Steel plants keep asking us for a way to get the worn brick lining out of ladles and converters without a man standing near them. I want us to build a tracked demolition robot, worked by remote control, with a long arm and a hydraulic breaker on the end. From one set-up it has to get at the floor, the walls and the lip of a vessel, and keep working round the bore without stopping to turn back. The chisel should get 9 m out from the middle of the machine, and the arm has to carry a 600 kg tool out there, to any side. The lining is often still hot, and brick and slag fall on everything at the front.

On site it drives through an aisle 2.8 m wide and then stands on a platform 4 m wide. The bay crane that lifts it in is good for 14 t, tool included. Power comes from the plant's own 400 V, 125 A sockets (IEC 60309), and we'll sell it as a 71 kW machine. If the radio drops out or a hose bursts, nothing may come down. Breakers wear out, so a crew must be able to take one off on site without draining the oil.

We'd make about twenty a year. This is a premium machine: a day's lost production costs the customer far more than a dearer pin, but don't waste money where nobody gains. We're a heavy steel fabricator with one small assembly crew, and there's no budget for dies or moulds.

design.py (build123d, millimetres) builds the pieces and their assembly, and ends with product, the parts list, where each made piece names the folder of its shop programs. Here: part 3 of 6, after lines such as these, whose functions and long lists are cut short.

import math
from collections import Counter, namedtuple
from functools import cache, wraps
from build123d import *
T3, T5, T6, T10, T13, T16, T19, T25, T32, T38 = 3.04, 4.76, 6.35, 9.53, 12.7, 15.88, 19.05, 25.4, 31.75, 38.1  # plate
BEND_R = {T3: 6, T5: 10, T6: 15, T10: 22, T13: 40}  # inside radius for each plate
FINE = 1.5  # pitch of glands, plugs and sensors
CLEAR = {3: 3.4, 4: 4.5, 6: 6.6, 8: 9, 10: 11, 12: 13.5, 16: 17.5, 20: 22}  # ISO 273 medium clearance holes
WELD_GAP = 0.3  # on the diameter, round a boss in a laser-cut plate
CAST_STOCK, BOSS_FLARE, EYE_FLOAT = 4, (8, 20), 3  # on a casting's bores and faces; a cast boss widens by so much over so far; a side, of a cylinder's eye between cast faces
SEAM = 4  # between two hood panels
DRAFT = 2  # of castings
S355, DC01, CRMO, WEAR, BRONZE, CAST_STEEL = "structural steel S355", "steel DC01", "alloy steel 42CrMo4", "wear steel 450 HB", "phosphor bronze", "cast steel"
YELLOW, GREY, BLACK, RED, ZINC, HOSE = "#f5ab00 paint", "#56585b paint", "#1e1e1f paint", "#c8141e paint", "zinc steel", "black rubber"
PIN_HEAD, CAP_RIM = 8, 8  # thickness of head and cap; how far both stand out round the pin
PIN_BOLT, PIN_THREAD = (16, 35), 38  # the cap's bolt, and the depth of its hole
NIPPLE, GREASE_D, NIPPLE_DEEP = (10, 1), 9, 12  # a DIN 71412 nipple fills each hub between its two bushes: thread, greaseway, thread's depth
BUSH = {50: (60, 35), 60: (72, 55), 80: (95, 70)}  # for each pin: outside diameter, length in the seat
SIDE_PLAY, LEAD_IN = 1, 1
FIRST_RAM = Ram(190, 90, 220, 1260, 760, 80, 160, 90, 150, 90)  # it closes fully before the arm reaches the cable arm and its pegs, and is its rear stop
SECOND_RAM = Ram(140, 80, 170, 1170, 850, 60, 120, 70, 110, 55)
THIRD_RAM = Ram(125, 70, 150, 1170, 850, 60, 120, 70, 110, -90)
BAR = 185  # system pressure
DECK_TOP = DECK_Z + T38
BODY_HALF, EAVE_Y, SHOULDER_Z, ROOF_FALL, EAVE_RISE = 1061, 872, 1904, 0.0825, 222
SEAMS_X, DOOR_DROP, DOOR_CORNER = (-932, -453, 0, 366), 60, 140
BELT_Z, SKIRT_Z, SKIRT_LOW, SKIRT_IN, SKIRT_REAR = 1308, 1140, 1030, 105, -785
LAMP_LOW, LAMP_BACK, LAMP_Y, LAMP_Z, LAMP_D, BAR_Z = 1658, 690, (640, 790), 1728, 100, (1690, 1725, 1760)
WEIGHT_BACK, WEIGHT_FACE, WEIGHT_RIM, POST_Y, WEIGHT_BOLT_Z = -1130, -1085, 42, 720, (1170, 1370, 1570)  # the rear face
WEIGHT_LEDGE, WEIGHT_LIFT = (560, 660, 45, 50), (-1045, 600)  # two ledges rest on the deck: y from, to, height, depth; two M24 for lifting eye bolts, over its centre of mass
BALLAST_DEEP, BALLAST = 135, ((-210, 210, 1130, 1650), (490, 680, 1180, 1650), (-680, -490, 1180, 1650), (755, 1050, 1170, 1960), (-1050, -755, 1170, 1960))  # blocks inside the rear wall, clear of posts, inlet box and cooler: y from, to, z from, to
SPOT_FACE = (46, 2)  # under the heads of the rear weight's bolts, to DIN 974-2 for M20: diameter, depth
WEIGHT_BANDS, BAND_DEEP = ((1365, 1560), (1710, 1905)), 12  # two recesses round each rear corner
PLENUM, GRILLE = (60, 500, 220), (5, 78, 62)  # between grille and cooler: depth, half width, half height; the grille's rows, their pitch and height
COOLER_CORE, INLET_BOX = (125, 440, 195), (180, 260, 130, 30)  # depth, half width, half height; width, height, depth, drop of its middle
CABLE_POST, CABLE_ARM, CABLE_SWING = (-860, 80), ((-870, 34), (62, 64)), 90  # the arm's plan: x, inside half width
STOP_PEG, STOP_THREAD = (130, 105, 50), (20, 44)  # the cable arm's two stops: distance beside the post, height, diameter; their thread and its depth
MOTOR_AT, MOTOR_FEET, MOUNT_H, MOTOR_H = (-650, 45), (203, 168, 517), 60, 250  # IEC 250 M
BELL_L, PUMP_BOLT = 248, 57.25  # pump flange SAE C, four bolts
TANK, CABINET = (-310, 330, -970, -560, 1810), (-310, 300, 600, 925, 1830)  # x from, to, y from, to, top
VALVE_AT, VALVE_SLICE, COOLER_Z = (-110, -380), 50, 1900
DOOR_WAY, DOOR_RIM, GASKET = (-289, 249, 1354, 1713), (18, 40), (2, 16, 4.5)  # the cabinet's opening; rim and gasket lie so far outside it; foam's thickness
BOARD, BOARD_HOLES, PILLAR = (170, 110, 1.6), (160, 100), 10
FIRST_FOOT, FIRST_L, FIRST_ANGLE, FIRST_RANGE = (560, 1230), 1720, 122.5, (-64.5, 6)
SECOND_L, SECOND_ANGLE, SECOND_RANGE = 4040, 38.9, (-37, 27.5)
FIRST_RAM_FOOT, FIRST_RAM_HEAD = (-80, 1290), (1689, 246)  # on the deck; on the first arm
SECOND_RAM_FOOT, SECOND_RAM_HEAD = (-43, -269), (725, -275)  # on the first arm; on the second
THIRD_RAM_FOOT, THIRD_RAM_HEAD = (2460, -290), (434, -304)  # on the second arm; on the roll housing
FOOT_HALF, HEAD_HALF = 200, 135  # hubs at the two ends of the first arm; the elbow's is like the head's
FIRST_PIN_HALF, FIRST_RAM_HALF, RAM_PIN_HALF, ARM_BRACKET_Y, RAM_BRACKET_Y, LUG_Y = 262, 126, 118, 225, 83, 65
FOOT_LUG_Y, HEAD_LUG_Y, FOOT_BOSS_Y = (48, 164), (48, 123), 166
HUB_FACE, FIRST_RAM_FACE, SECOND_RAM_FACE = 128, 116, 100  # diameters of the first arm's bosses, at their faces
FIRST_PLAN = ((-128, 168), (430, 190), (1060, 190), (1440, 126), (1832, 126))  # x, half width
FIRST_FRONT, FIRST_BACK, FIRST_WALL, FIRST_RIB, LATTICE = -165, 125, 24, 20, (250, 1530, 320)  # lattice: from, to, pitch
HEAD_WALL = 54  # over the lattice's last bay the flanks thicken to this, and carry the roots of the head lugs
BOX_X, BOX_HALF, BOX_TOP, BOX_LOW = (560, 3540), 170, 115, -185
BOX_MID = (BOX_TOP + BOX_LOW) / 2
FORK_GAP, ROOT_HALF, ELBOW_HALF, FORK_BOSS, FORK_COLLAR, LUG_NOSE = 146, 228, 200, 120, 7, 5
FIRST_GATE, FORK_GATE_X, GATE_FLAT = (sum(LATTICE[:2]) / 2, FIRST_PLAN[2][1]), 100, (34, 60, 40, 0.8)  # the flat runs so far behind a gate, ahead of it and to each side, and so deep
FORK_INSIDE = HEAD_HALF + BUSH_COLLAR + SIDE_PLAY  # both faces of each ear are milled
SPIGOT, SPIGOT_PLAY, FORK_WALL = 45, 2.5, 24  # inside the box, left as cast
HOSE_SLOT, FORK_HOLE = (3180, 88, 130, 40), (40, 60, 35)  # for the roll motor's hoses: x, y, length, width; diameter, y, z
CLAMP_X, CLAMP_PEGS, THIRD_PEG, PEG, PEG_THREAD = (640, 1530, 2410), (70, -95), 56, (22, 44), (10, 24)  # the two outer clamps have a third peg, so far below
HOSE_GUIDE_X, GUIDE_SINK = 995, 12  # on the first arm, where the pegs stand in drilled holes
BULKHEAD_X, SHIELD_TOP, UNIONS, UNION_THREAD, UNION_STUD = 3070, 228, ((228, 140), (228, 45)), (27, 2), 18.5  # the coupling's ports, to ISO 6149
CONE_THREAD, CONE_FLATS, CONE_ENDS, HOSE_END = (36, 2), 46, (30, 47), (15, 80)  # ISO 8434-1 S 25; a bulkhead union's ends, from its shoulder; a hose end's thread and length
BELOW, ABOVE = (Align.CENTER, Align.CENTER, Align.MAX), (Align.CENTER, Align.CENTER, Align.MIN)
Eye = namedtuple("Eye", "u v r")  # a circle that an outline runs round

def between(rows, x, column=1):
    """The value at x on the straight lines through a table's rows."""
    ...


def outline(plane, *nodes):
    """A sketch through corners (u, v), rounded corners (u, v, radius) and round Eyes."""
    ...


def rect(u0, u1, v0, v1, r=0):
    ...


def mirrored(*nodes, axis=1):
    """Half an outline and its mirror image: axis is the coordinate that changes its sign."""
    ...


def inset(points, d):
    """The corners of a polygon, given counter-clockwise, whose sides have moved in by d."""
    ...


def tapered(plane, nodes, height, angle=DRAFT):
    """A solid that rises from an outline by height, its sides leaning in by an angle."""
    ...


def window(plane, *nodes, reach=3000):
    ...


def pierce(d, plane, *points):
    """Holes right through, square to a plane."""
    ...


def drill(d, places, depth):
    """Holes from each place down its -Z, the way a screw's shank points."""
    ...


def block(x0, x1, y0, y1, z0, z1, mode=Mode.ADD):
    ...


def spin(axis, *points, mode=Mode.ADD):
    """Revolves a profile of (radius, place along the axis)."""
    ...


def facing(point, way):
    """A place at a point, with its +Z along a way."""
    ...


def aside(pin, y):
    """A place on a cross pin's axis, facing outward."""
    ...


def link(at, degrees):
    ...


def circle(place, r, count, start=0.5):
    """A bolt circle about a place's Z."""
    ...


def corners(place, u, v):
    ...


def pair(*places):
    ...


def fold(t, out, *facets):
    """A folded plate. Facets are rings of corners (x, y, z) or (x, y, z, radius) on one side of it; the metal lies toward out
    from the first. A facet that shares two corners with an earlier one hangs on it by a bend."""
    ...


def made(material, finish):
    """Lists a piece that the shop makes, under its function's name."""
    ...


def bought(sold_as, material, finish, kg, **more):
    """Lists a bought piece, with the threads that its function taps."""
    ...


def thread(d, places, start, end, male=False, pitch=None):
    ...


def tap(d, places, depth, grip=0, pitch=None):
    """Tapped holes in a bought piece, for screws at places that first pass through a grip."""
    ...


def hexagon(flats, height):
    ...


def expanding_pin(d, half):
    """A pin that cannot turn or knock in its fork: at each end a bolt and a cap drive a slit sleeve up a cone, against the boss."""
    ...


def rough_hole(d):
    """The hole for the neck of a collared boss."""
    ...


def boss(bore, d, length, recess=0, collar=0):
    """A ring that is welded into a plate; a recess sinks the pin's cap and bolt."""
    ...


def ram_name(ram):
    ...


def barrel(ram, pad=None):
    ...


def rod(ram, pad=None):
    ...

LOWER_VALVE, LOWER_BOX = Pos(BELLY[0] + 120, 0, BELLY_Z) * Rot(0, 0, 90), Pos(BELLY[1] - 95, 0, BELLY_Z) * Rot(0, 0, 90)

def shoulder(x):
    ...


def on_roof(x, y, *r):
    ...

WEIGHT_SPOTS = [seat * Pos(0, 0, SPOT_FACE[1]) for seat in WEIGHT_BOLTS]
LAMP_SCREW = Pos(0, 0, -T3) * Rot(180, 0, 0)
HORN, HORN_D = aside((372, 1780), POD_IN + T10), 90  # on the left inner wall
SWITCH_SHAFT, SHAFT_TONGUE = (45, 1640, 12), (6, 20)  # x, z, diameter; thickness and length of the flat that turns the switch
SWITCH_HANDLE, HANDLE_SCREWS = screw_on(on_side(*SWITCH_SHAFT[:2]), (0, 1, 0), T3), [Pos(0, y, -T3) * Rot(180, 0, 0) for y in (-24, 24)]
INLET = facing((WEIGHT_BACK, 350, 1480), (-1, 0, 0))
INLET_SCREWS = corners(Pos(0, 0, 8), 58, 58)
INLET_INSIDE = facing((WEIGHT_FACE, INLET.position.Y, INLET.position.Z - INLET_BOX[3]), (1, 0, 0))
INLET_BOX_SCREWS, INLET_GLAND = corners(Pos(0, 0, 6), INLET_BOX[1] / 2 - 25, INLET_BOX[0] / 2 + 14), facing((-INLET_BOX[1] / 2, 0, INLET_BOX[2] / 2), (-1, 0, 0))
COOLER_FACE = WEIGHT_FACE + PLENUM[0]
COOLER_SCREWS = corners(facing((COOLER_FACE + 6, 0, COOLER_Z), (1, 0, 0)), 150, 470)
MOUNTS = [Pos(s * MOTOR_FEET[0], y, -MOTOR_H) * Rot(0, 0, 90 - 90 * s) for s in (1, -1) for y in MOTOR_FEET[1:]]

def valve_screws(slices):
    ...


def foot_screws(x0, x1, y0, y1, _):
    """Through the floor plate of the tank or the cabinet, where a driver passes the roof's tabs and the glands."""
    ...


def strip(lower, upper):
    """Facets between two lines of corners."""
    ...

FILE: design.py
@bought("LED work lamp, round 100, 24 V 24 W, IP69K, M10 socket at the back", "aluminium", "chrome", 0.5)
def make_work_lamp():
    r = LAMP_D / 2
    with BuildPart() as p:
        spin("Z", (0, 0), (r - 8, 0), (r, 20), (r, 46), (r - 6, 46), (r - 6, 44), (r - 20, 52), (0, 55))
        tap(10, [LAMP_SCREW], 14, T3)
    return p.part


WEIGHT_THREADS = ((12, 32, COOLER_SCREWS, 6), (8, 26, [INLET * s for s in INLET_SCREWS], 8), (8, 24, [INLET_INSIDE * s for s in INLET_BOX_SCREWS], 6))  # thread, depth, screws, their grip

WEIGHT_TOP = on_roof(SEAMS_X[0], 0)[2] + 24
WEIGHT_EYES = pair(Pos(*WEIGHT_LIFT, WEIGHT_TOP))

def rear_weight_blank():
    y, top, knee, wall = BODY_HALF + 13, WEIGHT_TOP, shoulder(SEAMS_X[0]) + 10, WEIGHT_RIM
    outer = [(y - SKIRT_IN, SKIRT_LOW - 4), (y, SKIRT_Z - 4), (y, knee), (EAVE_Y + 6, top)]
    inner = inset(mirrored(*outer, axis=0), wall)[:4]
    face, back, heel = Plane.YZ.offset(WEIGHT_FACE), Plane.YZ.offset(WEIGHT_BACK), EAVE_Y + 15
    (deep, wide, high), (_, core_wide, core_high), (rows, pitch, slot) = PLENUM, COOLER_CORE, GRILLE
    band = [(WEIGHT_BACK, EAVE_Y), (WEIGHT_BACK + BAND_DEEP, EAVE_Y + BAND_DEEP), (WEIGHT_BACK + BAND_DEEP, y - 34), (WEIGHT_FACE - 3, y), (WEIGHT_BACK, y)]
    room = mirrored((heel, SKIRT_LOW - 200, 20), (heel, inner[0][1], 20), *[(*c, 20) for c in inner], axis=0)
    with BuildPart() as p:
        extrude(outline(face, *mirrored(*[(*c, 30) for c in outer], axis=0)), SKIRT_REAR - SEAM - WEIGHT_FACE, dir=(1, 0, 0), taper=1.2)
        with BuildPart(mode=Mode.SUBTRACT) as pocket:
            add(tapered(face, room, 320, -1.2))
            fillet(pocket.faces().sort_by(Axis.X)[0].edges(), 10)
        window(Plane.XZ, (SEAMS_X[0] - SEAM, top + 50), (SEAMS_X[0] - SEAM, BELT_Z + DOOR_CORNER + 12, 20), (SKIRT_REAR + 16, BELT_Z - 22), (SKIRT_REAR + 16, top + 50))
        extrude(outline(face, *mirrored(*[(*c, 30) for c in outer], axis=0)), WEIGHT_FACE - WEIGHT_BACK, dir=(-1, 0, 0), taper=30)
        for hand in (1, -1):
            for z0, z1 in WEIGHT_BANDS:
                with BuildPart(mode=Mode.SUBTRACT):
                    extrude(outline(Plane.XY, *[(x, hand * v) for x, v in band]), top)
                    add(tapered(back, rect(hand * (EAVE_Y - 50), hand * (y + 50), z0, z1), WEIGHT_FACE - WEIGHT_BACK, 10), mode=Mode.INTERSECT)
        # The cooler stands off on a rim, so that its whole core draws air through the grille
        with BuildPart():
            add(tapered(face, rect(-wide, wide, COOLER_Z - high, COOLER_Z + high, 20), deep))
            add(tapered(face, rect(-core_wide, core_wide, COOLER_Z - core_high, COOLER_Z + core_high, 10), deep, -DRAFT), mode=Mode.SUBTRACT)
        for hand in (1, -1):
            for z in (COOLER_Z + pitch * (k - (rows - 1) / 2) for k in range(rows)):
                add(tapered(back, rect(hand * 12, hand * (core_wide - 6), z - slot / 2, z + slot / 2, 15), WEIGHT_FACE - WEIGHT_BACK, 3), mode=Mode.SUBTRACT)
        for hand in (1, -1):
            add(tapered(face, rect(*[hand * v for v in WEIGHT_LEDGE[:2]], DECK_TOP, DECK_TOP + WEIGHT_LEDGE[2], 10), WEIGHT_LEDGE[3], 1.2))
        for sides in BALLAST:
            add(tapered(face, rect(*sides, 20), BALLAST_DEEP))
        with Locations(INLET):
            Cone(50, 54, WEIGHT_FACE - WEIGHT_BACK, align=BELOW, mode=Mode.SUBTRACT)
    return p.part


@made("cast iron", GREY)
def make_rear_weight():
    with BuildPart() as p:
        add(rear_weight_blank())
        drill(CLEAR[20], WEIGHT_SPOTS, 60)
        drill(SPOT_FACE[0], WEIGHT_SPOTS, SPOT_FACE[1])
        for d, depth, screws, grip in WEIGHT_THREADS:
            drill(d, screws, grip + depth)
        drill(24, WEIGHT_EYES, WEIGHT_RIM + 2)
    return p.part


POST_HIGH, POST_NECK = 70, 50


@made(S355, GREY)
def make_cable_post():
    top = POST_HIGH + POST_NECK + 0.5
    with BuildPart() as p:
        spin("Z", (0, 0), (54, 0), (55, 1), (55, POST_HIGH - 2), (53, POST_HIGH), (24.95, POST_HIGH), (24.95, top - 1), (23.95, top), (0, top))
        drill(16, [Pos(0, 0, top), Rot(180, 0, 0)], PIN_THREAD)
    return p.part


@made(S355, GREY)
def make_stop_peg():
    """It reaches up to the bend of the cable arm, which is stiff there."""
    _, high, d = STOP_PEG
    with BuildPart() as p:
        spin("Z", (0, -high), (d / 2, -high), (d / 2, -1), (d / 2 - 1, 0), (0, 0))
        drill(STOP_THREAD[0], [Pos()], STOP_THREAD[1])
    return p.part


@made(S355, YELLOW)
def make_cable_arm_hub():
    return boss(50, 80, POST_NECK)


CABLE_ARM_SCREWS = [Pos(CABLE_ARM[0][0] + 40, 0, T5), *pair(facing((-200, between(CABLE_ARM, -200), -24), (CABLE_ARM[0][1] - CABLE_ARM[1][1], CABLE_ARM[1][0] - CABLE_ARM[0][0], 0)) * Pos(0, 0, T5))]


@made(S355, YELLOW)
def make_cable_arm():
    """Its screws, slots and holes take the straps of the supply cable, which leaves over the lip."""
    top, (tail, half) = [(*end, 0) for end in CABLE_ARM[::-1]], CABLE_ARM[0]
    skirt = lambda s: [*[(x, s * y, z) for x, y, z in top], (tail, s * half, -32, 8), (top[0][0], s * top[0][1], -52, 8)]
    tongue = [(tail, half - 14, 0), (tail - 25, half - 14, 0)]
    with BuildPart() as p:
        fold(T5, (0, 0, 1), mirrored(*top, *tongue), skirt(1), skirt(-1), mirrored(tongue[1], (*tongue[1][:2], -40, 8)))
        pierce(80 + WELD_GAP, Plane.XY, (0, 0))
        for x in (tail + 100, tail / 3):
            window(Plane.XY, *rect(x - 20, x + 20, -8, 8, 5))
        drill(8, CABLE_ARM_SCREWS, 2 * T5)
        drill(CLEAR[8], [s * Pos(-300, 0, 0) for s in CABLE_ARM_SCREWS[1:]], 2 * T5)
    return p.part


# ==== Power unit, from the middle of the motor's flange

MAIN_MOTOR = "IEC induction motor 250 M B35, 71 kW, 1480 rpm, 400 V, with thermistors"
PUMP = "variable axial piston pump 100 cm3, load-sensing with a power limiter set to 62 kW, 280 bar, SAE C"
BELL_SCREWS, MOTOR_KEY, PUMP_KEY = circle(aside((0, 0), 22), 250, 8), (18, 4), (7.94, 3.5)  # keys: width, height over the shaft
PUMP_SCREWS = corners(aside((0, 0), -BELL_L - 20), PUMP_BOLT, PUMP_BOLT)


@bought(MAIN_MOTOR, "cast iron", "#3d5a73 paint", 450)
def make_main_motor():
    with BuildPart() as p:
        spin("Y", (32.55, -5), (225, -5), (225, 0), (275, 0), (275, 22), (190, 22), (205, 80), (205, 680), (236, 680), (236, 840), (190, 890), (0, 890), (0, 300), (32.55, 300))
        with Locations(*[Rot(0, a, 0) * Pos(0, 380, 215) for a in range(-120, 121, 15) if abs(a) > 20]):
            Box(8, 590, 40)  # cooling fins
        block(-120, 120, 130, 370, 190, 340)  # terminal box
        for s in (1, -1):
            block(s * 120, s * 245, MOTOR_FEET[1] - 50, MOTOR_FEET[2] + 50, -MOTOR_H, 28 - MOTOR_H)
            block(s * 120, s * 150, MOTOR_FEET[1] - 50, MOTOR_FEET[2] + 50, -MOTOR_H, -120)
        drill(24, [m * Pos(0, 0, 28) for m in MOUNTS], 28)
        drill(18.5, BELL_SCREWS, 22)
    return p.part


@bought(MAIN_MOTOR, "steel", "steel", 10.7)
def make_main_motor_rotor():
    with BuildPart() as p:
        spin("Y", *rect(0, 32.5, -140, 299.5))
        block(-MOTOR_KEY[0] / 2, MOTOR_KEY[0] / 2, -133, -15, 0, 32.5 + MOTOR_KEY[1])
    return p.part


@bought("jaw coupling, size 65, hubs bored and keyed for 65 and 31.75 mm shafts", "steel", "steel", 9)
def make_pump_coupling():
    # Its two hubs and their spider are drawn as one piece
    with BuildPart() as p:
        spin("Y", (32.48, -65), (55, -65), (55, -128), (67, -128), (67, -187), (45, -187), (45, -235), (15.86, -235), (15.86, -175), (0, -175), (0, -140), (32.48, -140))
        for (wide, high), r, y0, y1 in ((MOTOR_KEY, 32.5, -140, -65), (PUMP_KEY, 15.88, -235, -175)):
            block(-wide / 2 - 0.02, wide / 2 + 0.02, y0, y1, 0, r + high + 0.3, Mode.SUBTRACT)
    return p.part


@bought("bell housing 550 for IEC 250 and an SAE C pump", "aluminium", "aluminium", 19)
def make_bell_housing():
    with BuildPart() as p:
        spin("Y", (190, -6), (225.05, -6), (225.05, 0), (275, 0), (275, -30), (205, -30), (125, -BELL_L), (63.6, -BELL_L), (63.6, 24 - BELL_L), (118, 24 - BELL_L))
        tap(16, BELL_SCREWS, 30, 22)
        tap(12, PUMP_SCREWS, 24, 20)
    return p.part


@bought(PUMP, "ductile iron", BLACK, 52)
def make_pump():
    y = -BELL_L
    with BuildPart() as p:
        spin("Y", (16.05, y + 10), (63.5, y + 10), (63.5, y), (66, y), (66, y - 90), (105, y - 130), (105, y - 300), (90, y - 320), (0, y - 320), (0, y - 120), (16.05, y - 120))
        extrude(outline(Plane.XZ.offset(-y), *rect(-75, 75, -75, 75, 15)), 20)
        spin("Y", *rect(0, 16.05, y - 120, y), mode=Mode.SUBTRACT)
        block(-35, 35, y - 290, y - 160, 90, 150)  # load-sensing regulator
        block(90, 125, y - 290, y - 210, -40, 40)  # pressure port
        drill(CLEAR[12], PUMP_SCREWS, 20)
    return p.part


@bought(PUMP, "steel", "steel", 1.2)
def make_pump_shaft():
    with BuildPart() as p:
        spin("Y", *rect(0, 15.88, -BELL_L - 119.5, 56 - BELL_L))
        block(-PUMP_KEY[0] / 2, PUMP_KEY[0] / 2, 14 - BELL_L, 53 - BELL_L, 0, 15.88 + PUMP_KEY[1])
    return p.part


@bought("rubber buffer mount 100 x 60 M16, stud 30 mm and tapped hole", "rubber NR", "black rubber", 0.9)
def make_motor_mount():
    with BuildPart() as p:
        spin("Z", (0, -MOUNT_H - 30), (8, -MOUNT_H - 30), (8, -MOUNT_H), (50, -MOUNT_H), (50, 0), (0, 0))
        thread(16, [Pos()], MOUNT_H, MOUNT_H + 30, male=True)
        tap(16, [Pos()], 22)
    return p.part


def valve_block(slices):
    half = slices * VALVE_SLICE / 2
    with BuildPart() as p:
        block(-half - 60, half + 60, -100, 100, 0, 16)
        block(-half - 55, half + 55, -62, 62, 16, 120)
        with Locations(*[(VALVE_SLICE * (k + 0.5) - half, 0, 0) for k in range(slices)]):
            with Locations((0, 0, 16)):
                Box(VALVE_SLICE - 2, 140, 134, align=ABOVE)
            with Locations(Location((0, 0, 70), (90, 0, 0))):
                Cylinder(21, 224)  # the spool's two solenoids
        drill(CLEAR[8], valve_screws(slices), 16)
    return p.part


@bought(f"proportional valve block, 7 sections, load-sensing, 24 V coils 22 ohm 0.7 A, relief {BAR} and 250 bar, pressure sensor", "cast iron", BLACK, 62)
def make_upper_valve_block():
    return valve_block(7)


@bought("proportional valve block, 6 sections, load-sensing, 24 V coils 22 ohm 0.7 A", "cast iron", BLACK, 54)
def make_lower_valve_block():
    return valve_block(6)


@bought("oil cooler 40 kW at 45 K, with two guarded fans 400 V 550 W and their thermostat", "aluminium", "aluminium", 46)
def make_oil_cooler():
    x, z, (deep, wide, high) = COOLER_FACE, COOLER_Z, COOLER_CORE
    with BuildPart() as p:
        block(x, x + 6, -wide - 50, wide + 50, z - high - 15, z + high + 15)
        block(x, x + deep, -wide, wide, z - high, z + high)
        with Locations(*[facing((x + deep, y, z), (1, 0, 0)) for y in (-190, 190)]):
            Cylinder(175, 50, align=ABOVE)
            Cylinder(60, 95, align=ABOVE)
        drill(CLEAR[12], COOLER_SCREWS, 6)
    return p.part


def floor_plate(room):
    x0, x1, y0, y1, _ = room
    with BuildPart() as p:
        extrude(outline(Plane.XY.offset(DECK_TOP), *rect(x0 - 46, x1 + 46, y0 - 12, y1 + 12, 15)), T6)
        drill(CLEAR[12], foot_screws(*room), T6)
    return p.part


TANK_LID = Pos((TANK[0] + TANK[1]) / 2, (TANK[2] + TANK[3]) / 2, TANK[4] + T10)
FILTER, BREATHER, LEVEL_SENSOR = (TANK_LID * Pos(at) for at in ((-170, 70, T16), (200, 90, 0), (60, 110, 0)))
FILTER_SCREWS, PORT, LID_PORTS, LEAK_UNION = [Pos(0, y, 14) for y in (-85, 85)], 22, (24, 20), 30
DRAIN, SIGHT_GLASS = facing((TANK[1] + T5 + T16, -700, DECK_TOP + T6 + 34), (1, 0, 0)), aside((-200, 1690), TANK[2] + 4 - T16)
LEAK_PORTS = [facing((TANK[0] - T5 - T16, -690, z), (-1, 0, 0)) for z in (1600, 1520)]  # from the pump's case, and from the travel motors'
SUCTION, SUCTION_THREAD, SUCTION_END = facing((TANK[0] - 25, -840, DECK_TOP + 75), (-1, 0, 0)), (59.614, 2.309), 150  # ISO 228 G 2; the valve's length
BAFFLE = (200, -770, 1700)  # the return oil goes round it to the suction: its end, y, top
CLEAN_OUT, CLEAN_OUT_D = Pos(110, -850, TANK[4] + T10), (165, 235)  # opening, cover
CLEAN_OUT_SCREWS = circle(Pos(0, 0, 8), 100, 4)


@made(S355, BLACK)
def make_tank_floor():
    return floor_plate(TANK)


@made(S355, BLACK)
def make_tank_wall():
    x0, x1, y0, y1, top = TANK
    line = [(x0, y0), (x0, y1), (x1, y1), (x1, y0)]
    with BuildPart() as p:
        fold(T5, (-1, 0, 0), *strip([(*c, DECK_TOP + T6) for c in line], [(*c, top) for c in line]))
        drill(80 + WELD_GAP, [SUCTION], 60)
        drill(PORT + 4, [DRAIN, *LEAK_PORTS], 30)
    return p.part


@made(S355, BLACK)
def make_tank_side():
    x0, x1, y0, _, top = TANK
    with BuildPart() as p:
        block(x0, x1, y0 + 4, y0 + 4 + T5, DECK_TOP + T6, top)
        drill(PORT + 4, [SIGHT_GLASS], 30)
    return p.part


@made(S355, BLACK)
def make_tank_baffle():
    end, y, top = BAFFLE
    with BuildPart() as p:
        extrude(outline(Plane.XZ.offset(-y), (TANK[0], DECK_TOP + T6), (end, DECK_TOP + T6), (end, top, 30), (TANK[0], top)), T5 / 2, both=True)
    return p.part


@made(S355, BLACK)
def make_tank_lid():
    x0, x1, y0, y1, top = TANK
    with BuildPart() as p:
        extrude(outline(Plane.XY.offset(top), *rect(x0 - 12, x1 + 12, y0 - 6, y1 + 12, 15)), T10)
        drill(124, [FILTER], T16 + T10)
        for d, place in zip(LID_PORTS, (BREATHER, LEVEL_SENSOR)):
            drill(d, [place], T10)
        drill(CLEAN_OUT_D[0], [CLEAN_OUT], T10)
        drill(10, [CLEAN_OUT * s for s in CLEAN_OUT_SCREWS], 20)
    return p.part


@made(S355, BLACK)
def make_filter_pad():
    with BuildPart() as p:
        extrude(outline(Plane.XY, *rect(-84, 84, -108, 108, 50)), -T16)
        pierce(121, Plane.XY, (0, 0))
        drill(10, FILTER_SCREWS, 40)
    return p.part


@made(S355, BLACK)
def make_port_pad():
    with BuildPart() as p:
        Cylinder(28, T16, align=BELOW)
        pierce(PORT, Plane.XY, (0, 0))
    return p.part


def screw_plug(head):
    with BuildPart() as p:
        hexagon(27, head)
        Cylinder(PORT / 2, 14, align=BELOW)
        thread(PORT, [Pos()], 0, 14, male=True, pitch=FINE)
    return p.part


@bought("magnetic drain plug M22x1.5 with its sealing ring", "steel", ZINC, 0.09)
def make_drain_plug():
    return screw_plug(12)


@bought("screw plug M22x1.5 with its sealing ring", "steel", ZINC, 0.08)
def make_key_hole_plug():
    return screw_plug(10)


@bought("hose union M22x1.5 with its sealing ring, for leak oil", ZINC, ZINC, 0.1)
def make_leak_union():
    with BuildPart() as p:
        add(screw_plug(12))
        Cylinder(10, LEAK_UNION, align=ABOVE)
        pierce(8, Plane.XY, (0, 0))
    return p.part


@bought("oil sight glass M22x1.5 with its sealing ring", "aluminium", "aluminium", 0.02)
def make_sight_glass():
    return screw_plug(8)


@made(S355, BLACK)
def make_suction_socket():
    """Threaded G 2 to ISO 228; the valve's ring seals on its face."""
    return boss(SUCTION_THREAD[0], 80, 32)


@bought("suction ball valve DN 50 with lever, G 2 stud with sealing ring, tail and clamp for a 50 mm hose", "steel", ZINC, 2.4)
def make_suction_valve():
    # It is shut only for service. Body, ball and lever are drawn as one piece, open
    (d, pitch), end = SUCTION_THREAD, SUCTION_END
    with BuildPart() as p:
        spin("Z", (0, -20), (d / 2, -20), (d / 2, 0), (36, 0), (36, 22), (43, 32), (43, 72), (34, 84), (34, 96), (31, 96), (31, end - 25), (34, end - 25), (34, end - 8), (31, end - 8), (31, end), (0, end))
        hexagon(75, 18)
        with Locations(facing((0, 0, 52), (1, 0, 0))):
            Cylinder(10, 80, align=ABOVE)
        block(80, 84, -11, 11, 40, 200)
        pierce(48, Plane.XY, (0, 0))
        thread(d, [Pos()], 0, 20, male=True, pitch=pitch)
    return p.part


@bought("tank cleaning cover 235 with its seal, for four bolts", "aluminium", "aluminium", 0.95)
def make_cleaning_cover():
    with BuildPart() as p:
        Cylinder(CLEAN_OUT_D[1] / 2, 8, align=ABOVE)
        drill(CLEAR[10], CLEAN_OUT_SCREWS, 8)
    return p.part


@bought("return line filter for the tank lid, 250 l/min, 10 micron, with O-ring, bypass and blockage gauge", "aluminium", "aluminium", 5)
def make_return_filter():
    with BuildPart() as p:
        spin("Z", (0, -320), (22, -320), (22, -190), (60, -190), (60, 0), (68, 0), (68, 75), (55, 90), (0, 90))
        extrude(outline(Plane.XY, Eye(0, -85, 18), Eye(0, 85, 18)), 14)
        drill(CLEAR[10], FILTER_SCREWS, 14)
    return p.part


@bought("tank breather and filler cap M24 x 1.5, with its seal", "PA6", "black plastic", 0.15)
def make_breather():
    with BuildPart() as p:
        spin("Z", (0, -12), (12, -12), (12, 0), (20, 0), (20, 14), (36, 18), (36, 50), (30, 56), (0, 56))
        thread(24, [Pos()], 0, 12, male=True, pitch=FINE)
    return p.part


@bought("oil level and temperature sensor M20 x 1.5 with its seal, 400 long, 24 V", "stainless steel", "steel", 0.4)
def make_level_sensor():
    with BuildPart() as p:
        spin("Z", (0, -400), (6, -400), (6, -12), (10, -12), (10, 0), (16, 0), (16, 45), (0, 45))
        thread(20, [Pos()], 0, 12, male=True, pitch=FINE)
    return p.part


# ==== Electrical cabinet


PANEL_Y, CABINET_FACE = CABINET[2] + 18, CABINET[3] + T5 + T10  # the faces of the mounting plate and of the door's frame


def on_panel(x, z):
    return aside((x, z), PANEL_Y)


def round_the_door(out):
    x0, x1, z0, z1 = DOOR_WAY
    return rect(x0 - out, x1 + out, z0 - out, z1 + out, 8 + out)


Device = namedtuple("Device", "place w h d")
STARTER, CONTACTOR, MAIN_SWITCH = Device(on_panel(-222, 1590), 120, 200, 250), Device(on_panel(-105, 1618), 90, 150, 126), Device(on_panel(5, 1605), 106, 176, 110)
SUPPLY, RECEIVER, STOP_RELAY = Device(on_panel(108, 1630), 85, 125, 130), Device(on_panel(200, 1630), 80, 120, 60), Device(on_panel(45, 1424), 45, 100, 110)
BREAKERS, EARTH_BAR = Device(on_panel(-235, 1413), 90, 80, 70), Device(on_panel(-160, 1413), 20, 80, 25)
DEVICES = (STARTER, CONTACTOR, MAIN_SWITCH, SUPPLY, RECEIVER, STOP_RELAY, BREAKERS, EARTH_BAR)
UPPER_BOARD = on_panel(160, 1420)
PILLARS = corners(Pos(), BOARD_HOLES[0] / 2, BOARD_HOLES[1] / 2)
DOOR_SCREW_OUT = sum(DOOR_RIM) / 2
CABINET_SCREWS = [aside(at, CABINET_FACE + T3 + T5) for at in (*[(x, z) for x in (DOOR_WAY[0] - DOOR_SCREW_OUT, DOOR_WAY[1] + DOOR_SCREW_OUT) for z in (1400, 1670)],
                                                               *[(x, z) for x in (-130, 100) for z in (DOOR_WAY[2] - DOOR_SCREW_OUT, DOOR_WAY[3] + DOOR_SCREW_OUT)])]
BOX_FEET, BOX_HIGH = [Pos(x, 0, 6) for x in (-124, 124)], 60
LOWER_BOARD = LOWER_BOX * Pos(0, 0, 6)
BOX_SCREWS, BOX_GLANDS = corners(Pos(0, 0, BOX_HIGH + 5), 103, 68), [facing((s * 110, 30, 42), (s, 0, 0)) for s in (1, -1)]
REAR_GLANDS = [facing((CABINET[0] - T5, y, z), (-1, 0, 0)) for y, z in ((720, 1190), (790, 1760), (730, 1795), (695, 1795), (700, 1300))]  # mains, motor; fans, antenna, earth
FRONT_GLANDS = [facing((CABINET[1] + T5, y, z), (1, 0, 0)) for y, z in ((840, 1560), (700, 1700), (700, 1560), (770, 1560))]  # stop button, horn, left lamps
BACK_GLANDS = [facing((x, CABINET[2] - T5, 1270), (0, -1, 0)) for x in (50, 240, 100, 140, 180)]  # valves, swivel; right lamps, tank
LARGE_GLANDS, MIDDLE_GLANDS, SMALL_GLANDS = REAR_GLANDS[:2], BACK_GLANDS[:2], REAR_GLANDS[2:] + FRONT_GLANDS + BACK_GLANDS[2:]
DECK_STUD, DOOR_STUD, STUD_H = Pos(-480, 880, DECK_TOP), facing((-130, CABINET_FACE + T3, 1390), (0, -1, 0)), 20
SWITCH_SOCKET_Y = CABINET_FACE - 12  # the switch's own shaft ends behind the door
DOOR_LOW, DOOR_GRIP = DOOR_WAY[2] - DOOR_RIM[1] - 4, aside((-130, 1600), CABINET_FACE + T3 + T5)
SHAFT_GLAND = aside(SWITCH_SHAFT[:2], CABINET_FACE + T3 + T5)  # it seals the handle's shaft in the door


def device_screws(device):
    return [Pos(0, s * (device.h / 2 + 9), 4) for s in (1, -1)]


def device_case(device):
    with BuildPart() as p:
        Box(device.w, device.h + 36, 4, align=ABOVE)
        Box(device.w, device.h, 0.6 * device.d, align=ABOVE)
        Box(device.w, 0.62 * device.h, device.d, align=ABOVE)
        drill(CLEAR[6], device_screws(device), 4)
    return p.part


@bought("soft starter 400 V 140 A with 24 V run input, phase monitor and motor current sensor", "PC-ABS", "dark grey plastic", 9)
def make_soft_starter():
    return device_case(STARTER)


@bought("contactor 3-pole 140 A, 24 V coil", "PA6", "grey plastic", 3)
def make_contactor():
    return device_case(CONTACTOR)


@bought("main switch with fuses, 3-pole 125 A, with an extension shaft and its coupling socket", "PA6", "grey plastic", 2.3)
def make_main_switch():
    # Switch, shaft and socket are drawn as one piece
    (x, z, d), (flat, deep), end = SWITCH_SHAFT, SHAFT_TONGUE, SWITCH_SOCKET_Y - PANEL_Y
    with BuildPart() as p:
        add(device_case(MAIN_SWITCH))
        with Locations(MAIN_SWITCH.place.inverse() * on_panel(x, z) * Pos(0, 0, end)):
            Cylinder(d / 2, end, align=BELOW)
            Cylinder(d + 2, deep + 14, align=BELOW)
            Box(d + 2, flat + 1, deep + 4, align=BELOW, mode=Mode.SUBTRACT)
            Cone(0, d, 6, align=BELOW, mode=Mode.SUBTRACT)
    return p.part


@bought("door-coupling rotary handle with its 12 mm shaft, IP65, takes three padlocks when off", "PA6", "red plastic", 0.25)
def make_switch_handle():
    # The panel comes off only with the switch open, and draws the shaft out of the cabinet. Plate, lever and shaft are drawn as one piece
    r, (flat, long), reach = SWITCH_SHAFT[2] / 2, SHAFT_TONGUE, BODY_HALF + T3 - SWITCH_SOCKET_Y
    with BuildPart() as p:
        extrude(outline(Plane.XY, *rect(-33, 33, -33, 33, 8)), 14)
        spin("Z", (0, -reach - long), (r - 2, -reach - long), (r, 4 - reach - long), (r, -20), (13, -20), (13, 0), (24, 0), (24, 24), (0, 24))
        for hand in (1, -1):
            block(-r, r, hand * flat / 2, hand * r, -reach - long, -reach, Mode.SUBTRACT)
        extrude(outline(Plane.XY.offset(24), Eye(0, 22, 10), Eye(0, -48, 8)), 20)
        pierce(8, Plane.YZ, (-10, 34), (-25, 34), (-40, 34))
        tap(4, HANDLE_SCREWS, 12, T3)
    return p.part


@bought("power supply 400 V to 24 V, 40 A", "aluminium", "aluminium", 1.6)
def make_power_supply():
    return device_case(SUPPLY)


@bought("radio receiver 24 V with CAN, a monitored stop channel, a start contact and a horn relay, 300 m", "PC", "black plastic", 0.6)
def make_radio_receiver():
    return device_case(RECEIVER)


@bought("safety relay 24 V, two channels, monitored manual reset, 16 A", "PA6", "yellow plastic", 0.3)
def make_safety_relay():
    return device_case(STOP_RELAY)


@bought("circuit breakers on a rail: 3-pole 6 A for supply and fans, 16 A, 6 A and 4 A for 24 V", "PA6", "grey plastic", 0.7)
def make_circuit_breakers():
    return device_case(BREAKERS)


@bought("earth terminal bar, 6 ways, to 35 mm2", "brass", "brass", 0.25)
def make_earth_bar():
    return device_case(EARTH_BAR)


@bought("earth stud for welding, 8 x 20, with its lug and flange nut", "steel", ZINC, 0.02)
def make_earth_stud():
    with BuildPart() as p:
        spin("Z", (0, 0), (9, 0), (9, 6), (4, 6), (4, STUD_H), (0, STUD_H))
        hexagon(13, 14)
    return p.part


@made(S355, GREY)
def make_cabinet_floor():
    return floor_plate(CABINET)


@made(S355, GREY)
def make_cabinet_wall():
    x0, x1, y0, y1, top = CABINET
    line = [(x0, y1), (x0, y0), (x1, y0), (x1, y1)]
    with BuildPart() as p:
        fold(T5, (-1, 0, 0), *strip([(*c, DECK_TOP + T6) for c in line], [(*c, top) for c in line]))
        for d, places in ((16, SMALL_GLANDS), (25, MIDDLE_GLANDS), (50 + 0.5, LARGE_GLANDS)):
            drill(d, places, T5)
    return p.part


@made(S355, GREY)
def make_mounting_plate():
    with BuildPart() as p:
        extrude(outline(Plane.XZ.offset(-PANEL_Y), *rect(*CABINET[:2], DOOR_WAY[2] - 10, DOOR_WAY[3] + 10, 10)), T6)
        drill(6, [d.place * s for d in DEVICES for s in device_screws(d)], 12)
        drill(3, [UPPER_BOARD * s for s in PILLARS], T6)
    return p.part


@made(S355, GREY)
def make_cabinet_roof():
    x0, x1, y0, y1, top = CABINET
    with BuildPart() as p:
        extrude(outline(Plane.XY.offset(top), *rect(x0 - 12, x1 + 12, y0 - 12, y1 + 12, 10)), T5)
    return p.part


def door_layer(y, thick, outside, inside=None):
    """A flat ring round the cabinet's opening, from y outward."""
    extrude(outline(Plane.XZ.offset(-y - thick), *outside), thick)
    if inside is not None:
        window(Plane.XZ, *round_the_door(inside))


@made(S355, GREY)
def make_cabinet_front():
    x0, x1, _, y1, top = CABINET
    with BuildPart() as p:
        door_layer(y1, T5, rect(x0 - 26, x1 + 12, DECK_TOP + T6, top), 6)
    return p.part


@made(S355, GREY)
def make_door_frame():
    with BuildPart() as p:
        door_layer(CABINET_FACE - T10, T10, round_the_door(DOOR_RIM[1]), 0)
        drill(6, CABINET_SCREWS, 30)
    return p.part


@made(S355, GREY)
def make_door_rim():
    """The door's screws clamp this ring, which sets the gasket's squeeze."""
    with BuildPart() as p:
        door_layer(CABINET_FACE, T3, round_the_door(DOOR_RIM[1]), DOOR_RIM[0])
        drill(CLEAR[6], CABINET_SCREWS, 30)
    return p.part


@made("foam", "black rubber")
def make_door_gasket():
    inside, outside, thick = GASKET
    with BuildPart() as p:
        door_layer(CABINET_FACE + T3 - thick, thick, round_the_door(outside), inside)
    return p.part


@made(S355, GREY)
def make_cabinet_door():
    with BuildPart() as p:
        door_layer(CABINET_FACE + T3, T5, round_the_door(DOOR_WAY[2] - DOOR_LOW))
        drill(CLEAR[6], CABINET_SCREWS, T5)
        drill(25, [SHAFT_GLAND], T5)
    return p.part


@made(S355, GREY)
def make_door_ledge():
    """The door stands on it while its screws are out; then it is tipped outward and lifted through the hood frame's window."""
    with BuildPart() as p:
        block(DOOR_WAY[0] + 30, DOOR_WAY[1] - 30, CABINET_FACE - T10, CABINET_FACE + 20, DOOR_LOW - 0.3 - T6, DOOR_LOW - 0.3)
    return p.part


@bought("weld-on bow handle 120 x 40, steel bar 10", "steel", GREY, 0.11)
def make_door_grip():
    with BuildPart() as p:
        with BuildLine(Plane.XZ) as bow:
            FilletPolyline((-60, 0), (-60, 35), (60, 35), (60, 0), radius=15)
        with BuildSketch(Plane.XY):
            with Locations((-60, 0)):
                Circle(5)
        sweep(path=bow.wire())
    return p.part


@made("FR4", "green")
def make_driver_board():
    with BuildPart() as p:
        Box(*BOARD, align=ABOVE)
        pierce(3.2, Plane.XY, *[tuple(s.position) for s in PILLARS])
    return p.part


@bought("male-female hexagon standoff M3 x 10 + 4, 5.5 across flats, brass", "brass", "brass", 0.002)
def make_board_pillar():
    with BuildPart() as p:
        with BuildSketch():
            RegularPolygon(2.75, 6, major_radius=False)
        extrude(amount=PILLAR)
        Cylinder(1.5, 4, align=BELOW)
        thread(3, [Pos()], 0, 4, male=True)
        tap(3, [Pos(0, 0, PILLAR)], 7)
    return p.part


ENCLOSURE = "die-cast enclosure 220 x 150 x 65, IP67, with feet"


@bought(ENCLOSURE, "aluminium", GREY, 1.1)
def make_board_box():
    with BuildPart() as p:
        extrude(outline(Plane.XY, *rect(-110, 110, -75, 75, 8)), BOX_HIGH)
        block(-134, 134, -15, 15, 0, 6)
        extrude(outline(Plane.XY.offset(6), *rect(-104, 104, -69, 69, 22)), BOX_HIGH, mode=Mode.SUBTRACT)
        drill(CLEAR[6], BOX_FEET, 6)
        tap(25, BOX_GLANDS, 6, pitch=FINE)
        tap(4, BOX_SCREWS, 14, 5)
        tap(3, [Pos(0, 0, 6) * s for s in PILLARS], 5)
    return p.part


@bought("lid with gasket for the " + ENCLOSURE, "aluminium", GREY, 0.45)
def make_board_box_lid():
    with BuildPart() as p:
        extrude(outline(Plane.XY.offset(BOX_HIGH), *rect(-110, 110, -75, 75, 8)), 5)
        drill(CLEAR[4], BOX_SCREWS, 5)
    return p.part


@bought("appliance inlet IEC 60309, 400 V 125 A, 3P+E, flanged", "PA6", "red plastic", 1.2)
def make_mains_inlet():
    with BuildPart() as p:
        extrude(outline(Plane.XY, *rect(-70, 70, -70, 70, 10)), 8)
        spin("Z", (0, -50), (46, -50), (46, 8), (48, 8), (48, 90), (42, 90), (42, 20), (0, 20))
        with Locations(*circle(Pos(0, 0, 20), 21, 4)):
            Cylinder(5, 60, align=ABOVE)
        drill(CLEAR[8], INLET_SCREWS, 8)
    return p.part


@bought("terminal box 180 x 260 x 130 with feet, lid and gaskets, IP67, opened for a 125 A inlet and an M50 gland", "polyester GF", "grey plastic", 2.2)
def make_inlet_box():
    # Box and lid are drawn as one piece
    wide, high, deep, drop = INLET_BOX
    with BuildPart() as p:
        extrude(outline(Plane.XY, *rect(-high / 2, high / 2, -wide / 2, wide / 2, 12)), deep)
        with Locations(*[s * Pos(0, 0, -6) for s in INLET_BOX_SCREWS]):
            Box(30, 30, 6, align=ABOVE)
        extrude(outline(Plane.XY.offset(4), *rect(14 - high / 2, high / 2 - 4, 4 - wide / 2, wide / 2 - 4, 8)), deep - 8, mode=Mode.SUBTRACT)
        drill(96, [Pos(drop, 0, 4)], 4)
        drill(CLEAR[8], INLET_BOX_SCREWS, 6)
        tap(50, [INLET_GLAND], 14, pitch=FINE)
    return p.part


@bought("puck antenna 2.4 GHz, M10 stud", "ASA", "grey plastic", 0.08)
def make_antenna():
    with BuildPart() as p:
        spin("Z", (0, -12), (5, -12), (5, 0), (22, 0), (22, 10), (15, 18), (0, 18))
        thread(10, [Pos()], 0, 12, male=True)
    return p.part


@bought("disc horn 24 V 2 A, 110 dB, IP65, M8 stud", "steel", BLACK, 0.3)
def make_horn():
    r = HORN_D / 2
    with BuildPart() as p:
        spin("Z", (0, -9), (4, -9), (4, 0), (24, 0), (28, 18), (r, 22), (r, 32), (r - 10, 38), (0, 38))
        thread(8, [Pos()], 0, 9, male=True)
    return p.part


STOP = "emergency stop button 22 mm, 40 mm head, twist release, 2 NC"


@bought(STOP, "PA6", "red plastic", 0.056)
def make_stop_button():
    with BuildPart() as p:
        spin("Z", (0, -47), (9.5, -47), (9.5, -13), (11, -13), (11, 0), (14.75, 0), (14.75, 11), (9, 11), (9, 20), (20, 20), (20, 39, 9), (0, 39))
        thread(22, [Pos()], 0.5, 13, male=True, pitch=1.5)
    return p.part


@bought("fixing ring M22 x 1.5 of the stop button", "PA6", "grey plastic", 0.004)
def make_stop_button_nut():
    with BuildPart() as p:
        spin("Z", *rect(11, 14.5, 0, 6))
        thread(22, [Pos()], -6, 0, pitch=1.5)
    return p.part


# ==== First arm, from its foot pin


def drafted(plan, side):
    """A casting's body: a plan that narrows up and down from the parting at z = 0, cut to a side view."""
    view = outline(Plane.XZ, *side)
    with BuildPart() as p:
        add([tapered(Plane.XY, plan, z * 1.02) for z in (view.bounding_box().min.Z, view.bounding_box().max.Z) if abs(z) > 1])
        extrude(view, 400, both=True, mode=Mode.INTERSECT)
    return p.part


def cast_boss(at, d, inside, outside):
    """A boss on each side of a casting, between two distances from its middle, with faces of a diameter; without an inside, one hub right through."""
    r, (wider, run) = d / 2, BOSS_FLARE
    root = [(r + wider, inside + run), (r, inside)] if inside else [(r + wider, 0)]
    with BuildPart() as one:
        spin("Y", (0, inside), (0, outside), (r, outside), (r + wider, outside - run), *root)
    add([link(at, 0) * turn * one.part for turn in (Pos(), Rot(180, 0, 0))])


def machined_pivot(at, bore, d, outside, inside=0):
    """Takes the stock off the faces of a pair of cast bosses of a diameter, and bores both in line."""
    faces = [aside(at, side * (outside + CAST_STOCK)) for side in (1, -1)] + [aside(at, side * inside) for side in (1, -1) if inside]
    drill(d + 2 * CAST_STOCK, faces, CAST_STOCK)
    pierce(bore, Plane.XZ, at)


def gate_flat(x, y):
    """Where a casting's gate is milled off its left flank."""
    behind, ahead, half, deep = GATE_FLAT
    extrude(outline(Plane.XZ.offset(deep - y), *rect(x - behind, x + ahead, -half, half)), CAST_STOCK, dir=(0, 1, 0), mode=Mode.SUBTRACT)

def lattice_cells():
    """The pockets between the first arm's crossed ribs."""
    start, end, pitch = LATTICE
    half = lambda x: between(FIRST_PLAN, x) - (FIRST_WALL if x < end else HEAD_WALL) + 2
    nodes = list(range(start, end + 1, pitch))
    cells = [[(x - pitch / 2, 0), (x, -half(x)), (x + pitch / 2, 0), (x, half(x))] for x in nodes[1:-1]]
    for a, b in zip(nodes, nodes[1:]):
        cells += [[(a, -half(a)), (b, -half(b)), ((a + b) / 2, 0)], [(b, half(b)), (a, half(a)), ((a + b) / 2, 0)]]
    cells += [[(start - 130, -half(start) + 10), (start, -half(start)), (start + pitch / 2, 0), (start, half(start)), (start - 130, half(start) - 10)],
              [(end - pitch / 2, 0), (end, -half(end)), (end + 70, -half(end)), (end + 70, half(end)), (end, half(end))]]
    return [[(*c, 17) for c in inset(cell, FIRST_RIB / 2 - 2)] for cell in cells]


Pivot = namedtuple("Pivot", "at bore d outside inside")  # the diameter of its bosses, and the distances of their faces from the middle
FIRST_HUBS = (Pivot((0, 0), BUSH[80][0], HUB_FACE, FOOT_HALF, 0), Pivot((FIRST_L, 0), BUSH[80][0], HUB_FACE, HEAD_HALF, 0))  # the bushes are pressed into the casting
FIRST_LUGS = (Pivot(SECOND_RAM_FOOT, SECOND_RAM.pin, SECOND_RAM_FACE, FOOT_BOSS_Y, SECOND_RAM.width / 2 + EYE_FLOAT), Pivot(FIRST_RAM_HEAD, FIRST_RAM.pin, FIRST_RAM_FACE, FIRST_RAM_HALF, FIRST_RAM.width / 2 + EYE_FLOAT))
BUSH_LAND = BUSH[80][1] + 10  # between a hub's two lands its core leaves a grease chamber
CAP_RECESS = SECOND_RAM.pin + 2 * CAP_RIM + 4  # sinks the caps of the second cylinder's pin in the foot's lugs
PEG_PITCH, GUIDE_Y_OUT = CLAMP_PEGS[0] - CLAMP_PEGS[1], between(FIRST_PLAN, HOSE_GUIDE_X) + PEG[1] - 2
GUIDE_SOCKET = PEG[1] + GUIDE_SINK + 8  # deep, from the top of the peg
GUIDE_SOCKETS = [aside((HOSE_GUIDE_X, v * PEG_PITCH / 2), side * GUIDE_Y_OUT) for side in (1, -1) for v in (1, -1)]
FIRST_EYES, GREASE_DEEP = (124, 108), 84  # each greaseway ends in the bore, between its two bushes
FIRST_NIPPLES = [facing((-FIRST_EYES[0], 0, 0), (-1, 0, 0)), facing((FIRST_L + FIRST_EYES[1], 0, 0), (1, 0, 0))]


def first_arm_blank():
    """The first arm as its pattern has it: with stock on its bosses, and without the cored holes."""
    plan = mirrored(*[(x, y, 20 if x < 0 or x > FIRST_L else 600) for x, y in FIRST_PLAN])
    side = [Eye(0, 0, FIRST_EYES[0]), (260, FIRST_FRONT, 300), (1100, FIRST_FRONT, 900), (1520, -100, 500), Eye(FIRST_L, 0, FIRST_EYES[1]), (1350, FIRST_BACK, 500)]
    foot_lug = [(-126, 0), Eye(*SECOND_RAM_FOOT, 78), (45, FIRST_FRONT - 15, 70), (250, FIRST_FRONT + 8), (250, 0)]
    head_lug = [(FIRST_RAM_HEAD[0] + 105, 0), Eye(*FIRST_RAM_HEAD, 92), (1560, 135, 150), (1440, 112), (1440, 0)]
    with BuildPart() as p:
        add(drafted(plan, side))
        for hand in (1, -1):
            add(drafted(rect(-150, 280, *[hand * y for y in FOOT_LUG_Y], 20), foot_lug))
            add(drafted(rect(1400, 1830, *[hand * y for y in HEAD_LUG_Y], 20), head_lug))
        pockets = []
        for cell in lattice_cells():
            for z in (FIRST_FRONT - 22, FIRST_BACK + 48):
                pocket = tapered(Plane.XY.offset(z), cell, math.copysign(abs(z) - FIRST_WALL / 2, -z))
                pockets.append(pocket.fillet(7, pocket.faces().sort_by(Axis.Z)[-1 if z < 0 else 0].edges()))
        add(pockets, mode=Mode.SUBTRACT)
        for at, _, d, outside, inside in FIRST_HUBS + FIRST_LUGS:
            cast_boss(at, d, inside, outside + CAST_STOCK)
    return p.part


def first_arm_casting():
    with BuildPart() as p:
        add(first_arm_blank())
        for pivot in FIRST_HUBS + FIRST_LUGS:
            pierce(pivot.bore - 2 * CAST_STOCK, Plane.XZ, pivot.at)
        for pivot in FIRST_HUBS:
            drill(pivot.bore + CAST_STOCK, [aside(pivot.at, pivot.outside - BUSH_LAND)], 2 * (pivot.outside - BUSH_LAND))
        for y in (-200, 200):  # a recess in each cheek
            extrude(outline(Plane.XZ.offset(y), (-75, -190, 14), (85, -150, 14), (85, -92, 14), (-75, -92, 14)), 64, dir=(0, y, 0), mode=Mode.SUBTRACT)
    return p.part


@made(CAST_STEEL, YELLOW)
def make_first_arm():
    with BuildPart() as p:
        add(first_arm_casting())
        for at, bore, d, outside, _ in FIRST_HUBS + FIRST_LUGS:
            machined_pivot(at, bore, d, outside)
        gate_flat(*FIRST_GATE)
        drill(CAP_RECESS, pair(aside(SECOND_RAM_FOOT, FOOT_BOSS_Y)), FOOT_BOSS_Y - RAM_PIN_HALF)
        drill(PEG[0], GUIDE_SOCKETS, GUIDE_SOCKET)
        drill(GREASE_D, FIRST_NIPPLES, GREASE_DEEP)
        drill(NIPPLE[0], FIRST_NIPPLES, NIPPLE_DEEP)
    return p.part


@made(CRMO, ZINC)
def make_first_arm_pin():
    return expanding_pin(80, FIRST_PIN_HALF)


@made(CRMO, ZINC)
def make_first_ram_pin():
    return expanding_pin(80, FIRST_RAM_HALF)


@made(CRMO, ZINC)
def make_ram_pin():
    return expanding_pin(60, RAM_PIN_HALF)


def peg(length):
    r = (PEG[0] - WELD_GAP) / 2
    with BuildPart() as p:
        spin("Z", (0, -length), (r, -length), (r, -1), (r - 1, 0), (0, 0))
        drill(PEG_THREAD[0], [Pos()], PEG_THREAD[1])
    return p.part


@made(S355, YELLOW)
def make_clamp_peg():
    return peg(PEG[1])


@made(S355, YELLOW)
def make_guide_peg():
    return peg(PEG[1] + GUIDE_SINK)


CLAMP_SCREWS = [Pos(0, s * PEG_PITCH / 2, T10) for s in (1, -1)]
LONG_CLAMP_SCREWS = [*CLAMP_SCREWS, Pos(0, PEG_PITCH / 2 + THIRD_PEG, T10)]


def clamp_bar(screws):
    ends = [s.position.Y for s in screws]
    with BuildPart() as p:
        extrude(outline(Plane.XY, Eye(0, min(ends) - 10, 16), Eye(0, max(ends) + 10, 16)), T10)
        drill(CLEAR[10], screws, T10)
    return p.part


@made(S355, YELLOW)
def make_hose_clamp():
    return clamp_bar(CLAMP_SCREWS)


@made(S355, YELLOW)
def make_long_hose_clamp():
    return clamp_bar(LONG_CLAMP_SCREWS)


@bought(ram_name(FIRST_RAM), "steel", BLACK, 104)
def make_first_barrel():
    return barrel(FIRST_RAM)


@bought(ram_name(FIRST_RAM), "steel, hard chromed", "chrome", 76)
def make_first_rod():
    return rod(FIRST_RAM)


@bought(ram_name(SECOND_RAM), "steel", BLACK, 68)
def make_second_barrel():
    return barrel(SECOND_RAM)


@bought(ram_name(SECOND_RAM), "steel, hard chromed", "chrome", 47)
def make_second_rod():
    return rod(SECOND_RAM)


@bought(ram_name(THIRD_RAM), "steel", BLACK, 52)
def make_third_barrel():
    return barrel(THIRD_RAM)


@bought(ram_name(THIRD_RAM), "steel, hard chromed", "chrome", 37)
def make_third_rod():
    return rod(THIRD_RAM)


# ==== Second arm, from its root pin

ROOT_FORK = (BOX_X[0], ROOT_HALF, 120, 340)  # length to the box, half width at the pin, radius round the pin, depth of the gap
ELBOW_FORK = (SECOND_L - BOX_X[1], ELBOW_HALF, 106, 240)
THROAT = 36  # the wall between a fork's gap and its hollow
FORK_HOLES = [facing((ELBOW_FORK[3] - 10, side * FORK_HOLE[1], FORK_HOLE[2]), (-1, 0, 0)) for side in (1, -1)]
SHIELD_SCREWS = corners(Pos(BULKHEAD_X + T13 + 44, 0, BOX_TOP + T10), 20, 95)
BULKHEAD_UNIONS = pair(*[facing((BULKHEAD_X + T13, *at), (1, 0, 0)) for at in UNIONS])
HOSE_ENDS = Pos(0, 0, CONE_ENDS[0] - HOSE_END[0]), Rot(180, 0, 0) * Pos(0, 0, CONE_ENDS[1] - HOSE_END[0])  # on a union: ahead, behind


def fork_blank(length, half, eye, gap):
    """A cast fork with stock on its bosses and without its cored holes: the pin at the origin, a spigot for the box toward +X."""
    plan = mirrored((gap, FORK_GAP, 70), (-eye - 30, FORK_GAP, 12), (-eye - 30, half, 12), (0.3 * length, half, 500), (0.8 * length, BOX_HALF, 500), (length, BOX_HALF))
    side = [Eye(0, 0, eye), (0.2 * length, -eye, 200), (0.55 * length, BOX_LOW, 250), (length + 10, BOX_LOW), (length + 10, BOX_TOP), (0.3 * length, BOX_TOP)]
    wall = T10 + SPIGOT_PLAY
    inner = BOX_HALF - wall
    with BuildPart() as p:
        add(drafted(plan, side))
        flanks = [f for f in p.faces() if abs(f.normal_at().Y) > 0.9 and abs(f.center().Y) > BOX_HALF - 10]
        fillet([e for f in flanks for e in f.edges() if sum(e in g.edges() for g in flanks) == 1 and e.bounding_box().min.X < length - 10], 20)
        with BuildPart():
            add(drafted(rect(length - 40, length + SPIGOT, -inner, inner), rect(0, length + 100, BOX_LOW, BOX_TOP)))
            extrude(outline(Plane.YZ, *rect(-inner - 1, inner + 1, BOX_LOW + wall, BOX_TOP - wall, BEND_R[T10] + 6)), 1000, mode=Mode.INTERSECT)
        cast_boss((0, 0), FORK_BOSS, FORK_INSIDE - CAST_STOCK, half + FORK_COLLAR + CAST_STOCK)
    return p.part


def fork_room(length, _, __, gap):
    """The section of the hollow behind a fork's gap, and where it begins."""
    wall = T10 + FORK_WALL
    return rect(wall - BOX_HALF, BOX_HALF - wall, BOX_LOW + wall, BOX_TOP - wall, 40), gap + THROAT


def fork_casting(*sizes):
    section, start = fork_room(*sizes)
    with BuildPart() as p:
        add(fork_blank(*sizes))
        with BuildPart(mode=Mode.SUBTRACT) as room:
            extrude(outline(Plane.YZ.offset(start), *section), 500, dir=(1, 0, 0))
            fillet(room.faces().sort_by(Axis.X)[0].edges(), 25)
        pierce(80 - 2 * CAST_STOCK, Plane.XZ, (0, 0))
    return p.part


def fork_pivot(half):
    return Pivot((0, 0), 80, FORK_BOSS, half + FORK_COLLAR, FORK_INSIDE)


def fork(*sizes):
    """Its ears are bored and faced after it is welded to the box."""
    with BuildPart() as p:
        add(fork_casting(*sizes))
        machined_pivot(*fork_pivot(sizes[1]))
        gate_flat(FORK_GATE_X, sizes[1])
    return p.part


@made(CAST_STEEL, YELLOW)
def make_root_fork():
    return fork(*ROOT_FORK)


@made(CAST_STEEL, YELLOW)
def make_elbow_fork():
    with BuildPart() as p:
        add(fork(*ELBOW_FORK))
        drill(FORK_HOLE[0], FORK_HOLES, THROAT + 20)
    return p.part


def box_half():
    half, high, length = BOX_HALF, (BOX_TOP - BOX_LOW) / 2, (BOX_X[1] - BOX_X[0]) / 2
    line = [(-half, 0), (-half, high), (half, high), (half, 0)]
    with BuildPart() as p:
        fold(T10, (0, 1, 0), *strip([(-length, *c) for c in line], [(length, *c) for c in line]))
    return p.part


BOX_CENTRE = Pos(sum(BOX_X) / 2, 0, BOX_MID)


@made(S355, YELLOW)
def make_arm_box_bottom():
    x, y, length, wide = HOSE_SLOT
    x -= BOX_CENTRE.position.X
    with BuildPart() as p:
        add(box_half())
        for side in (1, -1):
            window(Plane.XY, *rect(x - length / 2, x + length / 2, side * y - wide / 2, side * y + wide / 2, 18))
    return p.part


@made(S355, YELLOW)
def make_arm_box_top():
    with BuildPart() as p:
        add(box_half())
        drill(8, [BOX_CENTRE.inverse() * s for s in SHIELD_SCREWS], 30)
    return p.part


@made(S355, YELLOW)
def make_box_rib():
    half, low, corner = BOX_HALF - T10, BOX_LOW + T10, BEND_R[T10]
    with BuildPart() as p:
        extrude(outline(Plane.YZ, *mirrored((half - corner, low), (half, low + corner), (half, BOX_MID - 8), axis=0)), T19 / 2, both=True)
    return p.part


def ram_lug(drop, behind, ahead):
    """A lug under the box, about its pin, which lies drop below the box. Its noses run out thin, and after welding
    they and their weld toes are ground into the box."""
    nose = lambda reach: [(66 + 0.15 * reach, drop - 40, 50), (50 + 0.5 * reach, drop - 14, 60), (reach, drop - LUG_NOSE), (reach, drop)]
    with BuildPart() as p:
        extrude(outline(Plane.XZ, *[(-x, *rest) for x, *rest in nose(behind)[::-1]], Eye(0, 0, 74), *nose(ahead)), T38 / 2, both=True)
        pierce(rough_hole(100), Plane.XZ, (0, 0))
    return p.part


@made(S355, YELLOW)
def make_second_ram_lug():
    return ram_lug(BOX_LOW - SECOND_RAM_HEAD[1], 155, 420)


@made(S355, YELLOW)
def make_third_ram_lug():
    return ram_lug(BOX_LOW - THIRD_RAM_FOOT[1], 360, 160)


@made(S355, YELLOW)
def make_lug_boss():
    return boss(60, 100, RAM_PIN_HALF - SECOND_RAM.width / 2 - SIDE_PLAY, collar=RAM_PIN_HALF - LUG_Y - T38 / 2)


@made(CRMO, ZINC)
def make_root_pin():
    return expanding_pin(80, ROOT_HALF + FORK_COLLAR)


@made(CRMO, ZINC)
def make_elbow_pin():
    return expanding_pin(80, ELBOW_HALF + FORK_COLLAR)


@made(S355, BLACK)
def make_hose_bulkhead():
    side = BOX_HALF + 3
    with BuildPart() as p:
        extrude(outline(Plane.YZ.offset(BULKHEAD_X), *mirrored((side, BOX_TOP + 1, 10), (side, -90, 10), (side + 45, -90, 15), (285, 0, 30), (285, 175, 30), (240, SHIELD_TOP), axis=0)), T13)
        pierce(CONE_THREAD[0] + 1, Plane.YZ, *mirrored(*UNIONS, axis=0))
        pierce(17, Plane.YZ, *mirrored((205, -20), (205, -58), axis=0))
        pierce(11, Plane.YZ, *mirrored((246, -12), (264, 92), axis=0))
    return p.part


@made(S355, BLACK)
def make_bulkhead_foot():
    with BuildPart() as p:
        block(BULKHEAD_X + T13, BULKHEAD_X + T13 + 80, -120, 120, BOX_TOP, BOX_TOP + T10)
        drill(CLEAR[8], SHIELD_SCREWS, T10)
    return p.part


@made(S355, BLACK)
def make_hose_shield():
    rows = [(BULKHEAD_X - 80, 250, SHIELD_TOP - 52), (BULKHEAD_X - 48, 250, SHIELD_TOP), (BULKHEAD_X + 340, 250, SHIELD_TOP), (BULKHEAD_X + 545, 190, BOX_TOP + 8)]
    with BuildPart() as p:
        fold(T6, (0, 0, 1), *[mirrored(a, b) for a, b in zip(rows, rows[1:])])
        pierce(25, Plane.XY, *[tuple(s.position) for s in SHIELD_SCREWS])  # for the driver
    return p.part


@bought("stud union M27 x 2 with seal, swivel nut and crimped ferrule, 400 bar", ZINC, "chrome", 0.5)
def make_hose_union():
    with BuildPart() as p:
        spin("Z", (0, -UNION_STUD), (UNION_THREAD[0] / 2, -UNION_STUD), (UNION_THREAD[0] / 2, 0), (15, 0), (15, 48), (21, 48), (21, 95), (19, 100), (0, 100))
        hexagon(36, 12)
        with BuildSketch(Plane.XY.offset(18)):
            RegularPolygon(20.5, 6, major_radius=False)
        extrude(amount=24)
        pierce(18, Plane.XY, (0, 0))
        thread(UNION_THREAD[0], [Pos()], 0, UNION_STUD, male=True, pitch=UNION_THREAD[1])
    return p.part


@bought("bulkhead union ISO 8434-1 S 25, both ends M36 x 2 with a 24 degree cone, 400 bar", ZINC, "chrome", 0.45)
def make_bulkhead_union():
    (d, pitch), (front, back) = CONE_THREAD, CONE_ENDS
    with BuildPart() as p:
        spin("Z", *rect(0, d / 2, -back, front))
        hexagon(CONE_FLATS, 12)
        pierce(20, Plane.XY, (0, 0))
        thread(d, [Pos()], 0, back, male=True, pitch=pitch)
        thread(d, [Pos()], -front, -12, male=True, pitch=pitch)
    return p.part
